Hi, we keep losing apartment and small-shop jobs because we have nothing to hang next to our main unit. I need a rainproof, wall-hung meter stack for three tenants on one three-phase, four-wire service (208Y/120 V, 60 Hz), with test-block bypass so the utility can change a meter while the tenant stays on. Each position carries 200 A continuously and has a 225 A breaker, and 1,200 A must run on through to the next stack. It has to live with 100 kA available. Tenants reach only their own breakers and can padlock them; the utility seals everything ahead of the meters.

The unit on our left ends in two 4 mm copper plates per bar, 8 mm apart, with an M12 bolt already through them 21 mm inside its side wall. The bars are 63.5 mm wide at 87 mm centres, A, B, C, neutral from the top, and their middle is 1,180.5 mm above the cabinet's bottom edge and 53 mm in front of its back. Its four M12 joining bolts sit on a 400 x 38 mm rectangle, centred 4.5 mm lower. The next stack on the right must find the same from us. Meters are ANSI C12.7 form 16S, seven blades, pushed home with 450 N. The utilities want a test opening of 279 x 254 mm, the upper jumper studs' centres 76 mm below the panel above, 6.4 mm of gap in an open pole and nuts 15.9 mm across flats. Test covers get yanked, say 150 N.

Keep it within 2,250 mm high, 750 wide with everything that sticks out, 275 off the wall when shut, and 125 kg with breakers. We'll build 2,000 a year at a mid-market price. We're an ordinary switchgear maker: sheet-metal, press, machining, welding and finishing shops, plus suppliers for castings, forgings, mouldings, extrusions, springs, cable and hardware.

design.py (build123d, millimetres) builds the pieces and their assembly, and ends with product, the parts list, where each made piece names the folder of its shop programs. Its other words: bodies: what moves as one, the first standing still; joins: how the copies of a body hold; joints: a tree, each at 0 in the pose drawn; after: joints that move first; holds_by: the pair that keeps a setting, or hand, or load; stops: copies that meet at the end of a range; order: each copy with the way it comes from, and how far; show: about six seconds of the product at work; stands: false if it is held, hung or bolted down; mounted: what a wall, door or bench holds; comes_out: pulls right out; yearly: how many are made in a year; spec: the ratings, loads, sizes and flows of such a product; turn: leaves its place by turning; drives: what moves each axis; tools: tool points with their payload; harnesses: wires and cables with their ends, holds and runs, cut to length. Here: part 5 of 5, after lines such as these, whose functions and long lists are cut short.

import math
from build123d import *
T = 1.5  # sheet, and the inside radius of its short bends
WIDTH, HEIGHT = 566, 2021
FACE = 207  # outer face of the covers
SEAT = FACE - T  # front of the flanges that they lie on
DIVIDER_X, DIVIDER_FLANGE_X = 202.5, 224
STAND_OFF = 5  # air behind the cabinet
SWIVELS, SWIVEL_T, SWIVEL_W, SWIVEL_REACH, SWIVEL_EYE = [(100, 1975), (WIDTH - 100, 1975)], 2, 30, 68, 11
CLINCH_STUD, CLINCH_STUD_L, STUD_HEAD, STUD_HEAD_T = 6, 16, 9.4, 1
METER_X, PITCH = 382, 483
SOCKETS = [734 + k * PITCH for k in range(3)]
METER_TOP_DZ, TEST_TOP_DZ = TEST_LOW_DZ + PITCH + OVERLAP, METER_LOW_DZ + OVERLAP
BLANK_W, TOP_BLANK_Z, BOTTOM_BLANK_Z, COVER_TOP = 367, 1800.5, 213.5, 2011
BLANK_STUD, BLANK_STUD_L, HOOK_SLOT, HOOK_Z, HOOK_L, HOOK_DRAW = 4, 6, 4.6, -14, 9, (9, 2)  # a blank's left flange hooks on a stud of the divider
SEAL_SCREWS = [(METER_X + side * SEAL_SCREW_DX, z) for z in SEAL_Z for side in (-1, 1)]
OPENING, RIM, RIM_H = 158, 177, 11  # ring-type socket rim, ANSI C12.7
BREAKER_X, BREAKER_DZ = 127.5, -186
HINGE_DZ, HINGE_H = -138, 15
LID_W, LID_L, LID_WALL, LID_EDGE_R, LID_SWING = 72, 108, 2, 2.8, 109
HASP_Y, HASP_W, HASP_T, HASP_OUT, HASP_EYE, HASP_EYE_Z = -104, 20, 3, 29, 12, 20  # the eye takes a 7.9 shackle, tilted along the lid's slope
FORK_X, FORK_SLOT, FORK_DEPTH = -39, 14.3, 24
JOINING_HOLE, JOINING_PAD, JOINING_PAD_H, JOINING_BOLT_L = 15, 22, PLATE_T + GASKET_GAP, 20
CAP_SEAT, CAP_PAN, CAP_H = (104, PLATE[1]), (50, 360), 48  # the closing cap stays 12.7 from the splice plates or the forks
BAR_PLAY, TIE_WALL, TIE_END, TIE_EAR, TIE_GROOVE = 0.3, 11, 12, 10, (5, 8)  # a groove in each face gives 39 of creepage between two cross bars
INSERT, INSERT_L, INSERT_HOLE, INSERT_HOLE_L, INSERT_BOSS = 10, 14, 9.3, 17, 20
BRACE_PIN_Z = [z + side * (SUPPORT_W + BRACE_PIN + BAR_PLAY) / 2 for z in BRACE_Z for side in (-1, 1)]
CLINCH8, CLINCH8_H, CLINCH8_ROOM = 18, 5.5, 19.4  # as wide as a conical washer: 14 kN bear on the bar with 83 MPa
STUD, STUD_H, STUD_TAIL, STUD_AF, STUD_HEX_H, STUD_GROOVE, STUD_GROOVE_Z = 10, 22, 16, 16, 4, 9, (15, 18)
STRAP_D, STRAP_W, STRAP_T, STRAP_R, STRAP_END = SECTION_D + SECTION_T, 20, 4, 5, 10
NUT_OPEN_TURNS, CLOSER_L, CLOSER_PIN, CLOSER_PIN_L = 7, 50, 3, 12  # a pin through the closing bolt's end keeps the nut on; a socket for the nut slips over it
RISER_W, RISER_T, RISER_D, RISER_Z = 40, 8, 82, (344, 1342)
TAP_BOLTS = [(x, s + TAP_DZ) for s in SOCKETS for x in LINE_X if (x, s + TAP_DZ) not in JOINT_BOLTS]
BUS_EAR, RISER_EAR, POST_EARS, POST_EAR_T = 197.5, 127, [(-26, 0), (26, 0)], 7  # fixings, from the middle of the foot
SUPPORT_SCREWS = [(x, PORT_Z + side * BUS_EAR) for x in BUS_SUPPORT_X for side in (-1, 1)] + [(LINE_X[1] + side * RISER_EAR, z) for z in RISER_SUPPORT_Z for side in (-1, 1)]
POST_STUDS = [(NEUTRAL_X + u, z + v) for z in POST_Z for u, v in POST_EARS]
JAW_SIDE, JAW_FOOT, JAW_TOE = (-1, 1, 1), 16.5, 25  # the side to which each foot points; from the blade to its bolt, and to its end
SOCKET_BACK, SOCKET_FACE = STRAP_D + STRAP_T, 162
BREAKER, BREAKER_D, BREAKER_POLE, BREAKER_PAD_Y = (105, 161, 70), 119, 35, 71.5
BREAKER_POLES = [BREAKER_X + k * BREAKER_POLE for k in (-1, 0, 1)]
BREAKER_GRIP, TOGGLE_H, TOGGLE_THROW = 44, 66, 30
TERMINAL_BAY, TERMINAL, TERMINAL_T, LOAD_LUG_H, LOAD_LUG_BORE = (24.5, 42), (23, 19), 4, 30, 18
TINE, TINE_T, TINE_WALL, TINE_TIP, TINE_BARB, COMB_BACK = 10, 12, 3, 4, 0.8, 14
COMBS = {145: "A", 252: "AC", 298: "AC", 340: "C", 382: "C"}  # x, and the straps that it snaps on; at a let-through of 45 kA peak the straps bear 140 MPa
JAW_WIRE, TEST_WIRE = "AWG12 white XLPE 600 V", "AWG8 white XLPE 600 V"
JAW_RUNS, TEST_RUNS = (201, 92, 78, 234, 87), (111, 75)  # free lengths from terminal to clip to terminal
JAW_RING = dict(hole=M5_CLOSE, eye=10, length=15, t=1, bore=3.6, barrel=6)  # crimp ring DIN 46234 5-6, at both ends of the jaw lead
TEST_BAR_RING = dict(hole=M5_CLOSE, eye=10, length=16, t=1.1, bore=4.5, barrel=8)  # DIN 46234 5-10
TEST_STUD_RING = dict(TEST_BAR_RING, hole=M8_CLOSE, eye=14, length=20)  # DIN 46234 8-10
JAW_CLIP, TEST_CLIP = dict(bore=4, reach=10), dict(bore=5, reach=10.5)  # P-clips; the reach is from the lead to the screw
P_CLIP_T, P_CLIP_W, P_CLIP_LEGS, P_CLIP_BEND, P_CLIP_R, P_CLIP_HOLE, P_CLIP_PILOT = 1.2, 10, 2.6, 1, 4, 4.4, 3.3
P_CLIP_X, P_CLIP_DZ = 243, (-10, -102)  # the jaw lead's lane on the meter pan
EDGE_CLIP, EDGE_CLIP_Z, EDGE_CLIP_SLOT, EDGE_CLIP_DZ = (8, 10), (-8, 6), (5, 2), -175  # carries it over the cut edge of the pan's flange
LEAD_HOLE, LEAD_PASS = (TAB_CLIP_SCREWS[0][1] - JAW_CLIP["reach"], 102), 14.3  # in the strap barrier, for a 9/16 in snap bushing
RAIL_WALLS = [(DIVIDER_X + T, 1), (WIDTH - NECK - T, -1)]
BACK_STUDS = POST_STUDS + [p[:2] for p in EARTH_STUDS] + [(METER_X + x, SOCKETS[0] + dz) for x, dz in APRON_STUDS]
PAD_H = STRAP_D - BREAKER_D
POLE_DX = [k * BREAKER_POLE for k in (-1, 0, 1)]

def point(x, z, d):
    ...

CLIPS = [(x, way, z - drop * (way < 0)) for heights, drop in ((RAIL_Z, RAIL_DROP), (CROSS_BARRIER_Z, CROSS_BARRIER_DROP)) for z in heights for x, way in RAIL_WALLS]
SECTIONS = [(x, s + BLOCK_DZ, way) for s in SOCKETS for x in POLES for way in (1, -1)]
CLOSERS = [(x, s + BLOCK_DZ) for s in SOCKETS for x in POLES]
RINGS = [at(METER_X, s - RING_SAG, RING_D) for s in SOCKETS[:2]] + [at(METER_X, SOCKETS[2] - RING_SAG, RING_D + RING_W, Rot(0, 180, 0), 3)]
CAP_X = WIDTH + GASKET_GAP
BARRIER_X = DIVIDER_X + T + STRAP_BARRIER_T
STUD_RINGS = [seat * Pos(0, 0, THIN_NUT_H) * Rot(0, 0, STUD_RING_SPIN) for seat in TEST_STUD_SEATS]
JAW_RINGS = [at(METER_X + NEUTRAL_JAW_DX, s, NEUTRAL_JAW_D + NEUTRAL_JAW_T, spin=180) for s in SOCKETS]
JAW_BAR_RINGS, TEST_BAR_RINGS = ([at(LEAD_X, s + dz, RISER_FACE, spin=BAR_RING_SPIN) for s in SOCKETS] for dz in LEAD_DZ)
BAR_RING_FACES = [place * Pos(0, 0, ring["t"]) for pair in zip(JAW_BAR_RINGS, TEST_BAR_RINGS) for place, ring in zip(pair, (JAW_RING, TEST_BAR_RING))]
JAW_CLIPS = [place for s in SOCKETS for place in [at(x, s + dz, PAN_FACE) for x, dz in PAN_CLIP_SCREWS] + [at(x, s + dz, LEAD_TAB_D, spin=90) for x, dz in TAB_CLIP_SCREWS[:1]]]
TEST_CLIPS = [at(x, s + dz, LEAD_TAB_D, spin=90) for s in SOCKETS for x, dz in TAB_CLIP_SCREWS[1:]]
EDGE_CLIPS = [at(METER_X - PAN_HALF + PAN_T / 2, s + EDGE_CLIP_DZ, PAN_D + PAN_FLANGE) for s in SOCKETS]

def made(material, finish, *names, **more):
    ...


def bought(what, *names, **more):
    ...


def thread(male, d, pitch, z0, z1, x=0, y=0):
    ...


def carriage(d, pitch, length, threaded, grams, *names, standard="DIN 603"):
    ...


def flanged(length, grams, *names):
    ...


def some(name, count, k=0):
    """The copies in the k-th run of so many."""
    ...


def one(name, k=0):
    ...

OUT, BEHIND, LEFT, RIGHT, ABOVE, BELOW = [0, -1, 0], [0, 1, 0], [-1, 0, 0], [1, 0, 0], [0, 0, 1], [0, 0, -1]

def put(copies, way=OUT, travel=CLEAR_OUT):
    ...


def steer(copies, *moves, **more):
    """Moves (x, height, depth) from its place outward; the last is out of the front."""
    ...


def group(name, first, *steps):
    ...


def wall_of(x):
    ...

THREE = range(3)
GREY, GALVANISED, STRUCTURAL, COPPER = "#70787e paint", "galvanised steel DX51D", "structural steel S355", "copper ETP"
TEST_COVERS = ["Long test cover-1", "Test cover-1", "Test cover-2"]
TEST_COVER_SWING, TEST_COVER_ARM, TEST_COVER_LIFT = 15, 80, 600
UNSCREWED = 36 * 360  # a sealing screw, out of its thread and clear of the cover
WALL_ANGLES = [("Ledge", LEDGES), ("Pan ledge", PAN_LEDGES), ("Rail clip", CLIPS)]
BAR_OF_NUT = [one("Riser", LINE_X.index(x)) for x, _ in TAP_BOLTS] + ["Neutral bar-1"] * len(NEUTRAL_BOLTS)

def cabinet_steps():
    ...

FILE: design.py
def bus_steps():
    """Each cross bar slides in from the right, with its joint on; the risers and their ties go in as one ladder."""
    screws, nuts = some("Support screw", len(SUPPORT_SCREWS)), some("Riser clinch nut", len(BAR_OF_NUT))
    steps = [steer("Bus support-1", (0, 2 * (BUS_EAR + TIE_EAR), 0)), steer("Bus support-2", (81, 0, 2)), put(["Bus support-3", "Bus support-4"]), put(screws[:8])]
    for k, copy in enumerate(some("Neutral post", 3)):
        steps += [group(f"{copy} with insert", copy, put(one("Post insert", k))), steer(f"@{copy} with insert", (0, 0, 20), (25, 0, 0))]
    steps += [steer(some("Support nut", len(POST_STUDS)), (0, 0, RISER_D), (25, 0, 0))]
    for k, way in enumerate("ABCN"):
        back, front = some("Splice plate", 2, k)
        steps += [group(f"bar {way}", one("Cross bar", k), put(some("Bus clinch nut", 2, k) + [back], BEHIND), put(front), put(some("Splice bolt", 2, k) + [one("Fork bolt", k)], BEHIND),
                        *[put(some(f"Splice {part}", 2, k) + [one(f"Fork {part}", k)]) for part in ("washer", "nut")]), put(f"@bar {way}", RIGHT, 650)]
    steps += [put("Exit plate-1", LEFT), put(some("Plate rivet", 6), LEFT), put("Gasket-1", LEFT),
              group("closing cap", "Closing cap-1", put(some("Joining bolt", 4), RIGHT), put(["Cap gasket-1"] + some("Cap washer", 4), LEFT)),
              put("@closing cap", RIGHT), steer(some("Cap nut", 4), (-45, 0, 0)), steer(some("Riser spacer", 4), (0, 0, 22), (20, 0, 0)),
              group("risers", "Riser support-1", put(some("Riser", 3), ABOVE),
                    *[put(f"Riser {tie}", ABOVE, 900) for tie in ("support-2", "brace-1", "brace-2", "support-3", "brace-3", "brace-4")],
                    put(some("Brace pin", len(BRACE_PIN_Z))), put(nuts[:len(TAP_BOLTS)], BEHIND)),
              steer("@risers", (20, 0, 2)), put(screws[8:]),
              group("neutral bar", "Neutral bar-1", put(nuts[len(TAP_BOLTS):], BEHIND)), steer("@neutral bar", (0, 0, 14), (50, 0, 0)),
              *[steer(copies, (30, 0, 0)) for copies in ("Bond strap-1", some("Bond washer", 4), some("Bond nut", 4))]]
    return steps + [put(some(name, count)) for name, count in (
        ("Post washer", 3), ("Post screw", 3), ("Neutral lug", 3), ("Neutral washer", 6), ("Neutral bolt", 6),
        ("Neutral lug screw", 3), ("Ground lug", 3), ("Earth nut", 6), ("Ground lug screw", 3))
    ] + [put(some(name, 8)[1:]) for name in ("Joint washer", "Joint bolt")]


def module_steps(k):
    """Test blocks and socket are built on the bench, and go in on their pan, with the jaw lead clipped to it."""
    steps, blocks = [], range(3 * k, 3 * k + 3)
    for b in blocks:
        steps += [group(f"test block {b + 1}", one("Test base", b), put(some("Closing bolt", 2, b), BEHIND), put(some("Bolt collar", 2, b)),
                        *[put(some(name, 4, b)) for name in ("Stud nut", "Stud washer", "Test section", "Section screw", "Test stud")], put(some("Section clinch nut", 4, b), BEHIND))]
    poles = range(6 * k, 6 * k + 6)
    for n in poles:
        steps += [group(f"jaw {n + 1}", one("Outer jaw", n), put(one("Inner jaw", n)), put(one("Jaw spring", n), [0, 0, -JAW_SIDE[n % 3]], 30), put(one("Jaw cap", n), OUT, 30)),
                  group(f"closer {n + 1}", one("Contact washer", n), put(one("Disc spring pair", n), OUT, 30), put(one("Closing nut", n), OUT, 30))]
    steps += [group(f"socket {k + 1}", one("Socket base", k), put(some("Jaw bush", 3, k) + some("Seventh jaw nut", 2, k), BEHIND),
                    put(some("Jaw post", 3, k), BEHIND), put([one(f"Line link {p}", k) for p in "ABC"], BEHIND),
                    put(some("Line jaw bolt", 3, k) + [one("Link clamp", k)], BEHIND), put(some("Link clamp screw", 4, k), BEHIND),
                    put([one(f"Load link {p}", k) for p in "ABC"]), *[put(f"@jaw {n + 1}") for n in poles],
                    put(some("Jaw washer", 6, k)), put(some("Jaw nut", 3, k) + some("Load jaw bolt", 3, k)), put(one("Jaw shroud", k)),
                    put(one("Seventh jaw", k)), put(one("Jaw lead terminal", k)), put(one("Lead washer", len(BAR_RING_FACES) + k)), put(some("Seventh jaw screw", 2, k)))]
    steps += [group(f"module {k + 1}", one("Meter pan", k), put(some("Socket clinch nut", 2, k), BEHIND), put([one("Pan liner", k)] + some("Test barrier", 3, k)),
                    *[put(f"@test block {b + 1}") for b in blocks], put(some("Test base screw", 6, k)), put(f"@socket {k + 1}"),
                    *[put(some(name, 2, k)) for name in ("Leg sleeve", "Cover bracket", "Socket screw")],
                    put(one("Edge clip", k)), *[put(some(name, 3, k)[:2]) for name in ("Lead clip", "Lead clip washer", "Lead clip screw")],
                    put(some("Terminal washer", 15, k)[:6]), put(some("Terminal bolt", 15, k)[:6]), *[put(f"@closer {n + 1}") for n in poles],
                    steer(some("Closing pin", 6, k), (0, 30, 0)))]  # pressed in from above, in front of the test studs
    return steps + [put(f"@module {k + 1}"), put(some("Meter pan screw", 6, k)), put(some("Riser strap", 3, k))]


def feed_steps(k):
    """The feed straps are swung in through the divider, and their barrier follows with the test lead on its stud. The jaw lead is threaded through its bushing,
    and both leads are clipped and screwed down while the breaker's seat is still open; the breaker then slides down under the straps' ends."""
    steps = [steer(one(f"Feed strap {p}", k), (DIVIDER_FLANGE_X + 13 - x, 0, 0), turn={"at": point(x + 8, 0, STRAP_D), "axis": BELOW, "angle": angle})
             for p, x, angle in zip("ABC", BREAKER_POLES, (10, 10, 16))]
    stud = len(SECTIONS) + k
    return steps + [
        steer(some("Strap comb", len(COMBS), k), (0, -STRAP_W - TINE_TIP - BAR_PLAY, 0)),
        group(f"strap barrier {k + 1}", one("Strap barrier", k), put([one("Test stud", stud), one("Lead bushing", k)], RIGHT),
              *[put(copy, LEFT) for copy in (one("Test lead nut", 2 * k), one("Test lead terminal", k), one("Stud washer", stud), one("Test lead nut", 2 * k + 1))]),
        steer(f"@strap barrier {k + 1}", (21, 0, 0), (0, 40, 0), (0, 0, 54), (14, 0, 0)),
        steer(some("Barrier rivet", 3, k)[:1], (-15, 0, 0), (0, -10, 0), (-25, 0, 0)), steer(some("Barrier rivet", 3, k)[1:], (-15, 0, 0), (0, 9, 0), (-25, 0, 0)),
        group(f"breaker pan {k + 1}", one("Breaker pan", k), put(some("Breaker clinch nut", 4, k), BEHIND)),
        steer(f"@breaker pan {k + 1}", (0, 0, 15), (0, 75, 0), (-10, 0, 0)), put(some("Breaker pan screw", 4, k)),
        put(one("Neutral lead terminal", k)), put(one("Lead washer", 2 * k)), put(one("Terminal screw", 2 * k)),
        put(one("Test lead bar terminal", k)), put(one("Lead washer", 2 * k + 1)), put(one("Terminal screw", 2 * k + 1)),
        *[put(one(name, 3 * k + 2)) for name in ("Lead clip", "Lead clip washer", "Lead clip screw")],
        put(one("Test lead clip", k)), *[put(one(name, len(JAW_CLIPS) + k)) for name in ("Lead clip washer", "Lead clip screw")],
        steer(one("Breaker base", k), (0, 0, 6), (0, 52, 0), (-12, 0, 0)),
        steer([one(f"Breaker {part}", k) for part in ("case", "terminals", "toggle")], (0, 25, 0), (-10, 0, 0)), put(some("Breaker screw", 4, k)),
        put(some("Terminal washer", 15, k)[6:]), put(some("Terminal bolt", 15, k)[6:]), steer(one("Terminal shield", k), (-12, 0, 2)), put(some("Shield screw", 2, k))]


def cover_steps():
    """From the bottom up, each over the one below; the top covers slip up under the rain cap."""
    steps = [put(["Lowest tap shield-1"] + some("Tap shield", 2)), put(some("Tap shield screw", 6)),
             put(some("Cross rail", 3) + some("Cross barrier", 2)), put(some("Rail screw", len(CLIPS))), steer("Bottom blank-1", (0, -HOOK_L, HOOK_DRAW[0]))]
    for k in THREE:
        steps += [group(f"test cover {k + 1}", TEST_COVERS[k], put(one("Handle", k)), put(some("Handle rivet", 4, k))), put(f"@test cover {k + 1}"), put(some("Sealing screw", 2, k)),
                  group(f"meter cover {k + 1}", one("Meter cover", k), put([one("Left cover tab", k), one("Right cover tab", k)], BEHIND)),
                  put(f"@meter cover {k + 1}"), put(some("Meter cover screw", 2, k))]
    steps += [put("Screw retainer-1"), steer("Top blank-1", (0, -HOOK_L, HOOK_DRAW[1])),
              group("breaker cover", "Breaker cover-1", put(some("Frame gasket", 3)), put(some("Lid frame", 3)), put(some("Hasp", 3), BEHIND),
                    put(some("Frame rivet", 12) + some("Hasp rivet", 3)), put(some("Lid", 3)), put(some("Lid pin", 3), LEFT)),
              steer("@breaker cover", (0, -10, 0.6), turn={"at": point(0, COVER_TOP, SEAT), "axis": LEFT, "angle": 3}), put(some("Cover screw", 10))]
    for k in THREE:
        side, along = (list(-way) for way in (Plane(RINGS[k]).z_dir, Plane(RINGS[k]).x_dir))
        steps += [group(f"ring {k + 1}", one("Sealing ring", k), put(one("Ring tab", k), side, 30), put(one("Ring tongue", k), along, 60)), {"put": [f"@ring {k + 1}"], "in_place": "opened"}]
    return steps + [{"put": ["Wall channel-1"], "path": [point(0, -40, 0), point(0, 0, -40)]}]


def ring_end(on, terminal, place, sizes):
    """A lead leaves its ring terminal at the end of the barrel."""
    seat = Plane(place)
    return {"on": on, "drawn": terminal, "by": f"ring M{int(sizes['hole'])}", "after": terminal,
            "at": list(seat.from_local_coords((sizes["length"], 0, sizes["t"] + sizes["bore"] / 2))), "out": list(seat.x_dir), "row": list(seat.z_dir)}


def clip_hold(clip, place, bore, reach):
    seat = Plane(place)
    return {"by": clip, "after": clip, "at": list(seat.from_local_coords((-reach, 0, P_CLIP_T + bore / 2))), "along": list(seat.y_dir)}


def led(k, *spots):
    """Where the fitter leads a wire: x, height from the socket, depth."""
    return [point(x, SOCKETS[k] + dz, d) for x, dz, d in spots]


def jaw_lead(k):
    """Out of the socket between line jaw A and the cover's bracket, down the meter pan, through the strap barrier, and across the gutter behind the breaker's base."""
    # The three leads are dressed alike, clear of the jaws, so that no meter's base can pinch one
    return {
        "name": f"Jaw lead {k + 1}", "after": one("Jaw lead terminal", k),
        "ends": {"jaw": ring_end(one("Seventh jaw", k), one("Jaw lead terminal", k), JAW_RINGS[k], JAW_RING),
                 "bar": ring_end("Neutral bar-1", one("Neutral lead terminal", k), JAW_BAR_RINGS[k], JAW_RING)},
        "holds": {**{name: clip_hold(one("Lead clip", n), JAW_CLIPS[n], **JAW_CLIP) for n, name in enumerate(("upper", "lower", "gutter"), 3 * k)},
                  "edge": {"tie": one("Edge clip", k), "after": one("Edge clip", k), "along": BELOW,
                           "at": list((EDGE_CLIPS[k] * Pos(0, 0, EDGE_CLIP_Z[1] + JAW_CLIP["bore"] / 2)).position)}},
        "runs": [{"dressed": True, "via": [
            "jaw", JAW_RUNS[0], *led(k, (353, 2, 180), (335, 9, 183), (320, 21, 186), (303, 31, 183), (280, 34, 168), (258, 31, 143), (245, 18, 122)),
            "upper", JAW_RUNS[1],
            "lower", JAW_RUNS[2], *led(k, (P_CLIP_X, -120, 120), (P_CLIP_X, -146, 134)),
            "edge", JAW_RUNS[3], *led(k, (229, -210, 130), (227, -255, 106), (226, -277, 102), (219, -289, 102), (BARRIER_X, *LEAD_HOLE), (190, *LEAD_HOLE), (140, LEAD_HOLE[0], 89)),
            "gutter", JAW_RUNS[4], *led(k, (88, -293, 89), (75, -308, 91), (74, -340, 92)), "bar"]}],
        "wires": [["N", "jaw.1", "bar.1", JAW_WIRE, 1]]}


def test_lead(k):
    """From the back of the test neutral stud, across the gutter under the jaw lead, and down beside the tenant's lug."""
    return {
        "name": f"Test lead {k + 1}", "after": one("Test lead terminal", k),
        "ends": {"stud": ring_end(one("Test stud", len(SECTIONS) + k), one("Test lead terminal", k), STUD_RINGS[k], TEST_STUD_RING),
                 "bar": ring_end("Neutral bar-1", one("Test lead bar terminal", k), TEST_BAR_RINGS[k], TEST_BAR_RING)},
        "holds": {"gutter": clip_hold(one("Test lead clip", k), TEST_CLIPS[k], **TEST_CLIP)},
        "runs": [{"dressed": True, "via": [
            "stud", TEST_RUNS[0], *led(k, (193, -302, 108), (178, -310, 97), (145, -311, 90)),
            "gutter", TEST_RUNS[1], *led(k, (92, -315, 89), (83, -329, 91), (81, -349, 92)), "bar"]}],
        "wires": [["N", "stud.1", "bar.1", TEST_WIRE, 30]]}


def every(joint, count, value):
    return {joint.format(n + 1): value for n in range(count)}


product = {
    "name": "Three-position meter stack with test block bypass",
    "yearly": 2000,
    "pieces": {
        **made(GALVANISED, GREY, "Body", "Rain cap", "Bottom wall", "Divider", "Gutter strip", "Bus tunnel", "End barrier", "Ledge", "Pan ledge", "Rail clip",
               "Seal tab", "Hanger",
               "Breaker cover", "Top blank", "Bottom blank", "Meter cover", "Left cover tab", "Right cover tab", "Test cover", "Long test cover", "Closing cap"),
        **made(GALVANISED, "zinc steel", "Wall channel", "Swivel bracket", "Cross rail", "Cross barrier", "Breaker pan"),
        **made(STRUCTURAL, "zinc steel", "Meter pan", "Handle"),
        **made("steel DC01", "zinc steel", "Hasp", "Cover bracket"),
        **made("mild steel S235", "zinc steel", "Leg sleeve"),
        **made("aluminium 5052-H32", "aluminium", "Sealing ring", "Ring tab", "Ring tongue", flexible=True),
        **made("PC V0", "#625f68 plastic", "Lid", "Lid frame"),
        **made("PC V0", "black plastic", "Test barrier", "Pan liner", "Terminal shield", "Tap shield", "Lowest tap shield"),
        **made("PC V0", "#27357e plastic", "Jaw cap"),
        **made("foam", "black rubber", "Gasket", "Cap gasket", "Frame gasket"),  # soft closed-cell EPDM with an adhesive back
        **made("BMC", "black plastic", "Socket base", "Jaw shroud", "Test base", "Breaker base", "Neutral post"),
        **made("SMC", "black plastic", "Exit plate", "Bus support", "Riser support", "Riser brace", "Link clamp"),
        **made("PA6-GF30 V0", "black plastic", "Strap comb"),
        **made("GPO-3 laminate", "#8c2f26 plastic", "Strap barrier"),
        **made(COPPER, "tin", "Cross bar", "Splice plate", "Bond strap", "Test section", "Contact washer", "Outer jaw", "Inner jaw", "Jaw post"),
        # Tinned; the epoxy coat covers all but the bolted ends
        **made(COPPER, "#2c2c30 plastic", "Riser strap", *[f"{kind} {p}" for kind in ("Line link", "Load link", "Feed strap") for p in "ABC"]),
        **made("aluminium 6101-T6", "tin", "Riser", "Neutral bar", "Riser spacer"),
        **made("aluminium 6061-T6", "tin", "Neutral lug", "Ground lug"),
        **made("steel C45", "zinc steel", "Jaw spring"),
        **made("phosphor bronze", "tin", "Seventh jaw"),
        **made(COPPER, "tin", "Test stud", threads=thread(True, 8, 1.25, -1.25, -STUD_TAIL)),
        **made("cold-heading steel C10C", "zinc steel", "Jaw bush"),
        **made("cold-heading steel C10C", "zinc steel", "Closing nut", set=True),
        **bought(BREAKER_NAME := "moulded-case circuit breaker, current-limiting, 3-pole, 240 V 225 A 100 kA, bolt-on", "Breaker case", material="BMC", finish="dark grey plastic", grams=1290),
        **bought(BREAKER_NAME, "Breaker terminals", material="tinned copper", finish="tin", grams=130,
                 threads=[t for x in POLE_DX for t in thread(False, 8, 1.25, PAD_H, PAD_H - TERMINAL_T, x, -BREAKER_PAD_Y)]),
        **bought(BREAKER_NAME, "Breaker toggle", material="PA6-GF30 V0", finish="black plastic", grams=15),
        **bought("TAPPING 4.2x9.5", "Lead clip screw", "Tap shield screw"),
        **bought("TAPPING 4.2x13", "Section screw", "Shield screw"),
        **bought("TAPPING 4.8x13", "Test base screw"),
        **bought("TAPPING 4.8x32", "Link clamp screw"),
        **bought("ISO7045 M5x8", "Rail screw", "Meter pan screw", "Breaker pan screw"),
        **bought("ISO7045 M5x16", "Seventh jaw screw", "Terminal screw"),
        **bought("ISO7045 M5x55", "Socket screw", "Breaker screw"),
        **bought("ISO4017 M8x16", "Terminal bolt"),
        **bought("ISO4017 M8x20", "Strap bolt"),
        **bought("ISO4017 M8x25", "Neutral bolt"),
        **bought("ISO4017 M8x55", "Joint bolt"),
        **bought("ISO4026 M12x30", "Neutral lug screw"),
        **bought("ISO4026 M8x20", "Ground lug screw"),
        **bought("ISO4032 M5", "Seventh jaw nut"),
        **bought("ISO4032 M6", "Jaw nut", "Bond nut"),
        **bought("ISO4032 M8", "Stud nut"),
        **bought("ISO4032 M10", "Splice nut"),
        **bought("ISO4032 M12", "Fork nut"),
        **bought("ISO4035 M8", "Test lead nut", material="brass", finish="tin"),
        **bought("ISO7040 M6", "Swivel nut"),
        **bought("ISO7089 M4", "Lead clip washer"),
        **bought("DIN137 M6", "Wave washer"),
        **bought("STUD M4x6", "Blank stud", "Cover stud"),
        **bought("STUD M6x16", "Back stud"),
        **bought("STUD M6x16", "Bond stud", finish=GREY),  # its flush head is coated with the cabinet; its thread and the strap's seat are masked
        **bought("hexagon weld nut M12, DIN 929, plain steel", "Joining nut", material="mild steel S235", finish=GREY, grams=14, threads=thread(False, 12, 1.75, -1.25, 10)),
        **bought("self-clinching stud M6 x 16, high strength, raised head, zinc plated", "Swivel stud", material="zinc steel", grams=3.7, threads=thread(True, 6, 1, SWIVEL_T, CLINCH_STUD_L)),
        **bought("knurled hinge pin 3 x 80, stainless", "Lid pin", material="stainless steel 303", finish="stainless steel", grams=4.5),
        **bought("CLINCH M5", "Socket clinch nut", "Breaker clinch nut"),
        **bought("CLINCH M6", "Support clinch nut"),
        **bought("self-clinching nut M8, wide body 18, class 10, zinc plated", "Bus clinch nut", "Riser clinch nut", "Section clinch nut", material="zinc steel", grams=9.2,
                 threads=thread(False, 8, 1.25, CLINCH8_H, -1.4)),
        **bought("grooved pin 4 x 16, ISO 8740, zinc plated", "Brace pin", material="zinc steel", grams=1.6),
        **bought("grooved pin 3 x 12, ISO 8740, zinc plated", "Closing pin", material="zinc steel", grams=0.7),
        **bought("serrated flange nut M6, class 8, zinc plated, DIN 6923", "Support nut", "Earth nut", material="steel, class 8", grams=3.8, threads=thread(False, 6, 1, 0, 6)),
        **bought("serrated flange nut M12, class 8, zinc plated, DIN 6923", "Cap nut", material="steel, class 8", grams=22.3, threads=thread(False, 12, 1.75, 0, 12)),
        **bought("self-tapping threaded insert M6, M10 x 14 outside, zinc plated", "Post insert", material="zinc steel", grams=4.6,
                 threads=thread(True, INSERT, -1.5, 0, -INSERT_L) + thread(False, 6, 1, 0, -INSERT_L)),
        **flanged(10, 3.8, "Support screw"),
        **flanged(16, 4.8, "Load jaw bolt"),
        **flanged(20, 5.5, "Post screw"),
        **carriage(6, 1, 40, 18, 11, "Line jaw bolt"),
        **carriage(8, 1.25, CLOSER_L, CLOSER_L - 6, 22, "Closing bolt", standard="DIN 603, threaded to the neck, cross-drilled"),
        **carriage(10, 1.5, 30, 22, 27, "Splice bolt"),
        **carriage(12, 1.75, 35, 25, 47, "Fork bolt", standard="short square neck, ISO 8678"),
        # The teeth under these heads cut through the paint and earth the covers; the heads are drawn smooth
        **bought(f"hex flange bolt M12 x {JOINING_BOLT_L}, serrated, cross-drilled head, class 8.8, zinc plated, DIN 6921", "Joining bolt", material="steel, class 8.8", grams=42,
                 threads=thread(True, 12, 1.75, 0, -JOINING_BOLT_L)),
        **bought("truss-head screw M5 x 10, serrated, zinc plated", "Cover screw", material="zinc steel", grams=4, threads=thread(True, 5, 0.8, 0, -10)),
        **bought("sealing screw M5 x 8, cross-drilled washer head, serrated, zinc plated", "Sealing screw", "Meter cover screw", material="zinc steel", grams=3.8, threads=thread(True, 5, 0.8, 0, -8)),
        **bought("conical spring washer DIN 6796 M5", "Lead washer", material="spring steel", grams=0.7),
        **bought("conical spring washer DIN 6796 M6", "Jaw washer", "Post washer", "Bond washer", material="spring steel", grams=1.4),
        **bought("conical spring washer DIN 6796 M8", "Joint washer", "Neutral washer", "Terminal washer", "Strap washer", "Stud washer", material="spring steel", grams=3.1),
        **bought("conical spring washer DIN 6796 M10", "Splice washer", material="spring steel", grams=6.4),
        **bought("conical spring washer DIN 6796 M12", "Fork washer", material="spring steel", grams=12.4),
        **bought("disc spring DIN 2093 A, 25 x 12.2 x 1.5, two nested, 5860 N, zinc flake coated", "Disc spring pair", material="spring steel 51CrV4", grams=8.8),
        **bought("plastic washer M8, 8.4 x 15 x 3, nylon V0", "Bolt collar", material="PA6 V0", finish="white plastic", grams=0.4),
        **bought("plain washer M12, small, 13 x 20 x 2, ISO 7092, zinc plated", "Cap washer", material="zinc steel", grams=2.8),
        **bought("plastic washer M6, 6.4 x 12 x 1, thin, nylon", "Swivel washer", material="PA6", finish="white plastic", grams=0.1),
        **bought("screw retaining washer 5 x 12 x 1.6, nylon", "Screw retainer", material="PA6", finish="white plastic", grams=0.2),
        **bought("closed-end blind rivet 4 x 10, dome, stainless, ISO 16585, grip 3 to 5", "Handle rivet", material="stainless steel 304", finish="stainless steel", grams=1.5, set=True),
        **bought("steel blind rivet 4 x 16, dome, zinc steel, grip 8.5 to 12", "Hasp rivet", material="zinc steel", grams=2.2, set=True),
        **bought("blind rivet 4 x 8, dome, aluminium, black, grip 3 to 5", "Plate rivet", material="aluminium AlMg3.5", finish="black paint", grams=0.6, set=True),
        **bought("blind rivet 4 x 10, dome, aluminium, grip 5 to 6.5", "Barrier rivet", "Frame rivet", material="aluminium AlMg3.5", finish="aluminium", grams=0.7, set=True),
        **bought("nylon P-clip 4 mm, 10 wide, M4, black", "Lead clip", material="PA6", finish="black plastic", grams=0.55),
        **bought("nylon P-clip 5 mm, 10 wide, M4, black", "Test lead clip", material="PA6", finish="black plastic", grams=0.6),
        **bought("edge clip for a cable tie, sheet 1 to 3, heat-stabilised nylon with steel claws", "Edge clip", material="PA6", finish="black plastic", grams=1.3),
        **bought("nylon snap bushing, hole 14.3, bore 11.1, for thick panels, V0", "Lead bushing", material="PA6 V0", finish="black plastic", grams=0.8),
        **bought("crimp ring terminal M5, bare, 2.5-6 mm2, DIN 46234", "Jaw lead terminal", "Neutral lead terminal", material="copper, tinned", finish="tin", grams=1.4),
        **bought("crimp ring terminal M5, bare, 6-10 mm2, DIN 46234", "Test lead bar terminal", material="copper, tinned", finish="tin", grams=2.1),
        **bought("crimp ring terminal M8, bare, 6-10 mm2, DIN 46234", "Test lead terminal", material="copper, tinned", finish="tin", grams=2.6),
    },
    "bodies": {
        "cabinet": ["Body-1"],
        **{f"lid {k + 1}": [one("Lid", k), one("Lid pin", k)] for k in THREE},
        **{f"toggle {k + 1}": [one("Breaker toggle", k)] for k in THREE},
        **{f"test cover {k + 1}": [TEST_COVERS[k], one("Handle", k), *some("Handle rivet", 4, k)] for k in THREE},
        **{f"sealing screw {n + 1}": [one("Sealing screw", n)] for n in range(6)},
        **{f"closing nut {n + 1}": [one("Closing nut", n), one("Disc spring pair", n), one("Contact washer", n)] for n in range(18)},
        **{f"swivel {n + 1}": [one(f"Swivel {part}", n) for part in ("bracket", "stud", "nut")] for n in range(2)},
    },
    "joins": [
        # Spot welds
        *[[copy, "Body-1", "weld"] for copy in ["Rain cap-1", "Bottom wall-1", "Divider-1", "Bus tunnel-1", "Hanger-1"]],
        ["Gutter strip-1", "Divider-1", "weld"],
        *[[barrier, wall, "weld"] for barrier in some("End barrier", 2) for wall in ("Body-1", "Divider-1")],
        *[[one(name, n), wall_of(place[0]), "weld"] for name, places in WALL_ANGLES + [("Seal tab", RAIL_WALLS * 3)] for n, place in enumerate(places)],
        *[[one(f"{side} cover tab", k), one("Meter cover", k), "weld"] for k in THREE for side in ("Left", "Right")],
        *[[one(f"Ring {ear}", k), one("Sealing ring", k), "weld"] for k in THREE for ear in ("tab", "tongue")],
        *[[nut, "Body-1", "weld"] for nut in some("Joining nut", 4)],  # projection welds
        *[[one("Ring tongue", k), one("Ring tab", k), "snap"] for k in THREE],
        *[[one("Sealing ring", k), one("Meter cover", k), "rests"] for k in THREE],
        # Studs and nuts are self-clinching: the metal flows into a groove under a knurl, and locks them; the lid's pin holds by its knurl
        *[[stud, "Body-1", "press"] for stud in some("Back stud", len(BACK_STUDS)) + some("Bond stud", 4)],
        *[[stud, "Divider-1", "press"] for stud in some("Blank stud", 2)],
        *[[stud, "Gutter strip-1", "press"] for stud in some("Cover stud", 2)],
        *[[nut, "Body-1", "press"] for nut in some("Support clinch nut", len(SUPPORT_SCREWS))],
        *[[pin, "Riser-2", "press"] for pin in some("Brace pin", len(BRACE_PIN_Z))],
        *[[one("Riser clinch nut", n), bar, "press"] for n, bar in enumerate(BAR_OF_NUT)],
        *[[one(part, n), one(host, n // each), "press"] for part, host, each, count in (
            ("Bus clinch nut", "Cross bar", 2, 8), ("Section clinch nut", "Test section", 1, 36), ("Socket clinch nut", "Meter pan", 2, 6), ("Breaker clinch nut", "Breaker pan", 4, 12),
            ("Swivel stud", "Swivel bracket", 1, 2), ("Lid pin", "Lid", 1, 3), ("Closing pin", "Closing bolt", 1, 18)) for n in range(count)],
        *[[one("Closing nut", n), one("Contact washer", n), "stake"] for n in range(18)],
        *[[one(part, n), one(jaw, n), "snap"] for n in range(18) for part in ("Jaw spring", "Jaw cap") for jaw in ("Outer jaw", "Inner jaw")],
        *[[one("Strap comb", len(COMBS) * k + n), one(f"Feed strap {p}", k), "snap"] for k in THREE for n, outer in enumerate(COMBS.values()) for p in outer],
        *[[one("Lead bushing", k), one("Strap barrier", k), "snap"] for k in THREE],
        *[[one("Edge clip", k), one("Meter pan", k), "clamp"] for k in THREE],
        ["Exit plate-1", "Body-1", "glue"],  # a bed of sealant; the rivets hold the plate
        ["Gasket-1", "Exit plate-1", "glue"], ["Cap gasket-1", "Closing cap-1", "glue"], *[[one("Frame gasket", k), "Breaker cover-1", "glue"] for k in THREE],
    ],

    "joints": [
        *[{"name": f"lid {k + 1}", "type": "hinge", "on": "cabinet", "moves": f"lid {k + 1}", "at": point(BREAKER_X, s + HINGE_DZ, FACE + HINGE_H), "axis": LEFT,
           "range": [0, LID_SWING], "holds_by": "hand"} for k, s in enumerate(SOCKETS)],
        *[{"name": f"toggle {k + 1}", "type": "hinge", "on": "cabinet", "moves": f"toggle {k + 1}", "at": point(BREAKER_X, s + BREAKER_DZ, BREAKER_D + TOGGLE_H), "axis": RIGHT,
           "range": [0, TOGGLE_THROW], "holds_by": [one("Breaker case", k), one("Breaker toggle", k)]} for k, s in enumerate(SOCKETS)],
        *[{"name": f"sealing screw {n + 1}", "type": "screw", "on": "cabinet", "moves": f"sealing screw {n + 1}", "at": point(x, z, FACE), "axis": OUT,
           "pitch": 0.8, "range": [0, UNSCREWED], "comes_out": True} for n, (x, z) in enumerate(SEAL_SCREWS)],
        # A test cover has no pivot: the hand swings it off its seal tabs, so that its top edge sinks from under the lip above, and lifts it away
        *[{"name": f"test cover {k + 1}", "type": "turn-slide", "on": "cabinet", "moves": f"test cover {k + 1}", "at": point(METER_X, s + TEST_TOP_DZ, SEAT + TEST_COVER_ARM),
           "axis": OUT, "about": LEFT, "range": {"turn": [0, TEST_COVER_SWING], "slide": [0, TEST_COVER_LIFT]}, "comes_out": True, "holds_by": [one("Sealing screw", 2 * k), TEST_COVERS[k]],
           "after": {f"sealing screw {2 * k + 1}": UNSCREWED, f"sealing screw {2 * k + 2}": UNSCREWED, f"test cover {k + 1}.turn": TEST_COVER_SWING}} for k, s in enumerate(SOCKETS)],
        *[{"name": f"closing nut {n + 1}", "type": "screw", "on": "cabinet", "moves": f"closing nut {n + 1}", "at": point(x, z, STRAP_D), "axis": OUT,
           "pitch": 1.25, "range": [0, NUT_OPEN_TURNS * 360]} for n, (x, z) in enumerate(CLOSERS)],
        *[{"name": f"swivel {n + 1}", "type": "hinge", "on": "cabinet", "moves": f"swivel {n + 1}", "at": point(x, z, 0), "axis": OUT,
           "holds_by": [one("Wave washer", n), one("Swivel nut", n)]} for n, (x, z) in enumerate(SWIVELS)],
    ],
    "stops": [
        *[{"joint": f"lid {k + 1}", "at": end, "between": [one("Lid", k), one("Lid frame", k)]} for k in THREE for end in (0, LID_SWING)],
        *[{"joint": f"toggle {k + 1}", "at": end, "between": [one("Breaker toggle", k), one("Breaker case", k)]} for k in THREE for end in (0, TOGGLE_THROW)],
        *[{"joint": f"closing nut {n + 1}", "at": 0, "between": [one("Contact washer", n), one("Test section", 2 * n)]} for n in range(18)],
        *[{"joint": f"closing nut {n + 1}", "at": NUT_OPEN_TURNS * 360, "between": [one("Closing nut", n), one("Closing pin", n)]} for n in range(18)],
    ],
    # Supply: 208Y/120 V, 60 Hz, 1200 A from the main unit, through the forks or the splice plates; the closing cap goes on the end that stays free. Nothing is driven.
    # Earth: ground lugs, the body's one sheet, its four joining embosses and their bolts, the neighbour's wall, and so on to the main unit.
    # Each position, 200 A a phase, all in bar: cross bar, spacer, riser, riser strap, line pole, line link, post, upper jaw, (the utility's meter),
    # lower jaw, load link, load pole, feed strap, breaker. Neutral: lowest cross bar, neutral bar, lug; the bond strap ties it to the cabinet.
    # Two leads a position, each to a screw of its own on the neutral bar: from the seventh jaw (the meter's voltage circuits, 1 A at most),
    # and from the test neutral stud (the return of the utility's test load, 30 A while a meter is tested). Neither crosses a joint or touches a cover.
    # The tenants' cables, from the breakers' lugs, the neutral lugs and the ground lugs to the knockouts, are the installer's.
    "harnesses": [lead(k) for k in THREE for lead in (jaw_lead, test_lead)],
    "order": [
        *cabinet_steps(), *bus_steps(),
        *[step for k in THREE for step in module_steps(k)],
        put(["Joint washer-1"] + some("Strap washer", 8)), put(["Joint bolt-1"] + some("Strap bolt", 8)),
        *[step for k in THREE for step in feed_steps(k)],
        *cover_steps(),
    ],
    "show": [
        {"move": {**every("lid {}", 3, 105), **every("swivel {}", 2, 180)}, "seconds": 0.8},
        {"move": every("toggle {}", 3, TOGGLE_THROW), "seconds": 0.4},
        {"move": every("sealing screw {}", 6, UNSCREWED), "seconds": 0.5},
        {"move": every("test cover {}.turn", 3, TEST_COVER_SWING), "seconds": 0.5},
        {"move": every("test cover {}.slide", 3, TEST_COVER_LIFT), "seconds": 0.8},
        {"move": every("closing nut {}", 18, NUT_OPEN_TURNS * 360), "seconds": 1},
        {"move": every("closing nut {}", 18, 0), "seconds": 0.6},
        {"move": every("test cover {}.slide", 3, 0), "seconds": 0.5},
        {"move": every("test cover {}.turn", 3, 0), "seconds": 0.3},
        {"move": {**every("sealing screw {}", 6, 0), **every("toggle {}", 3, 0)}, "seconds": 0.4},
        {"move": every("lid {}", 3, 0), "seconds": 0.5},
    ],
    "drives": [],
    "tools": [{"on": one("Socket base", k), "at": point(METER_X, s, FACE + RIM_H), "payload_kg": 2.5} for k, s in enumerate(SOCKETS)],  # the utility's meters
    "stands": False,
    "mounted": ["Wall channel-1", "Body-1"],  # the installer's wall screws, through channel, feet and swivel brackets
    "spec": {
        "size": [CAP_X + CAP_H + T - FORK_X, STAND_OFF + FACE + HASP_OUT, HEIGHT],  # over forks, closing cap, hanger and hasps; the rain cap is 569 wide
        "grams": 96000,
        "volts": 208, "amps": 225, "hz": 60, "ka": 100, "cooling": "AN", "ip": "IP24",  # the nearest to Type 3R, with the meters fitted
        "watts_lost": 390,  # at full load: 100 in the cross bus, 190 in risers, straps, joints and jaws, 100 in the breakers
        "loads": [{"on": "Socket base-2", "newtons": 450, "way": BEHIND, "at": point(METER_X, SOCKETS[1], SOCKET_FACE)},  # a meter is pushed into its seven jaws
                  {"on": "Handle-2", "newtons": 150, "way": OUT}],
        "mates": [["Neutral lug-1", "lug M8"], ["Ground lug-1", "lug M6"], [one("Back stud", len(POST_STUDS)), "stud M6"], ["Outer jaw-1", "socket meter"], ["Cross bar-1", "bus fork"]],
        "swap": {"pull": OUT, "grip": "Handle-2", "release": "sealing screw 3", "live": True, "tools": True},  # a test cover comes off to bypass its meter
    },
}
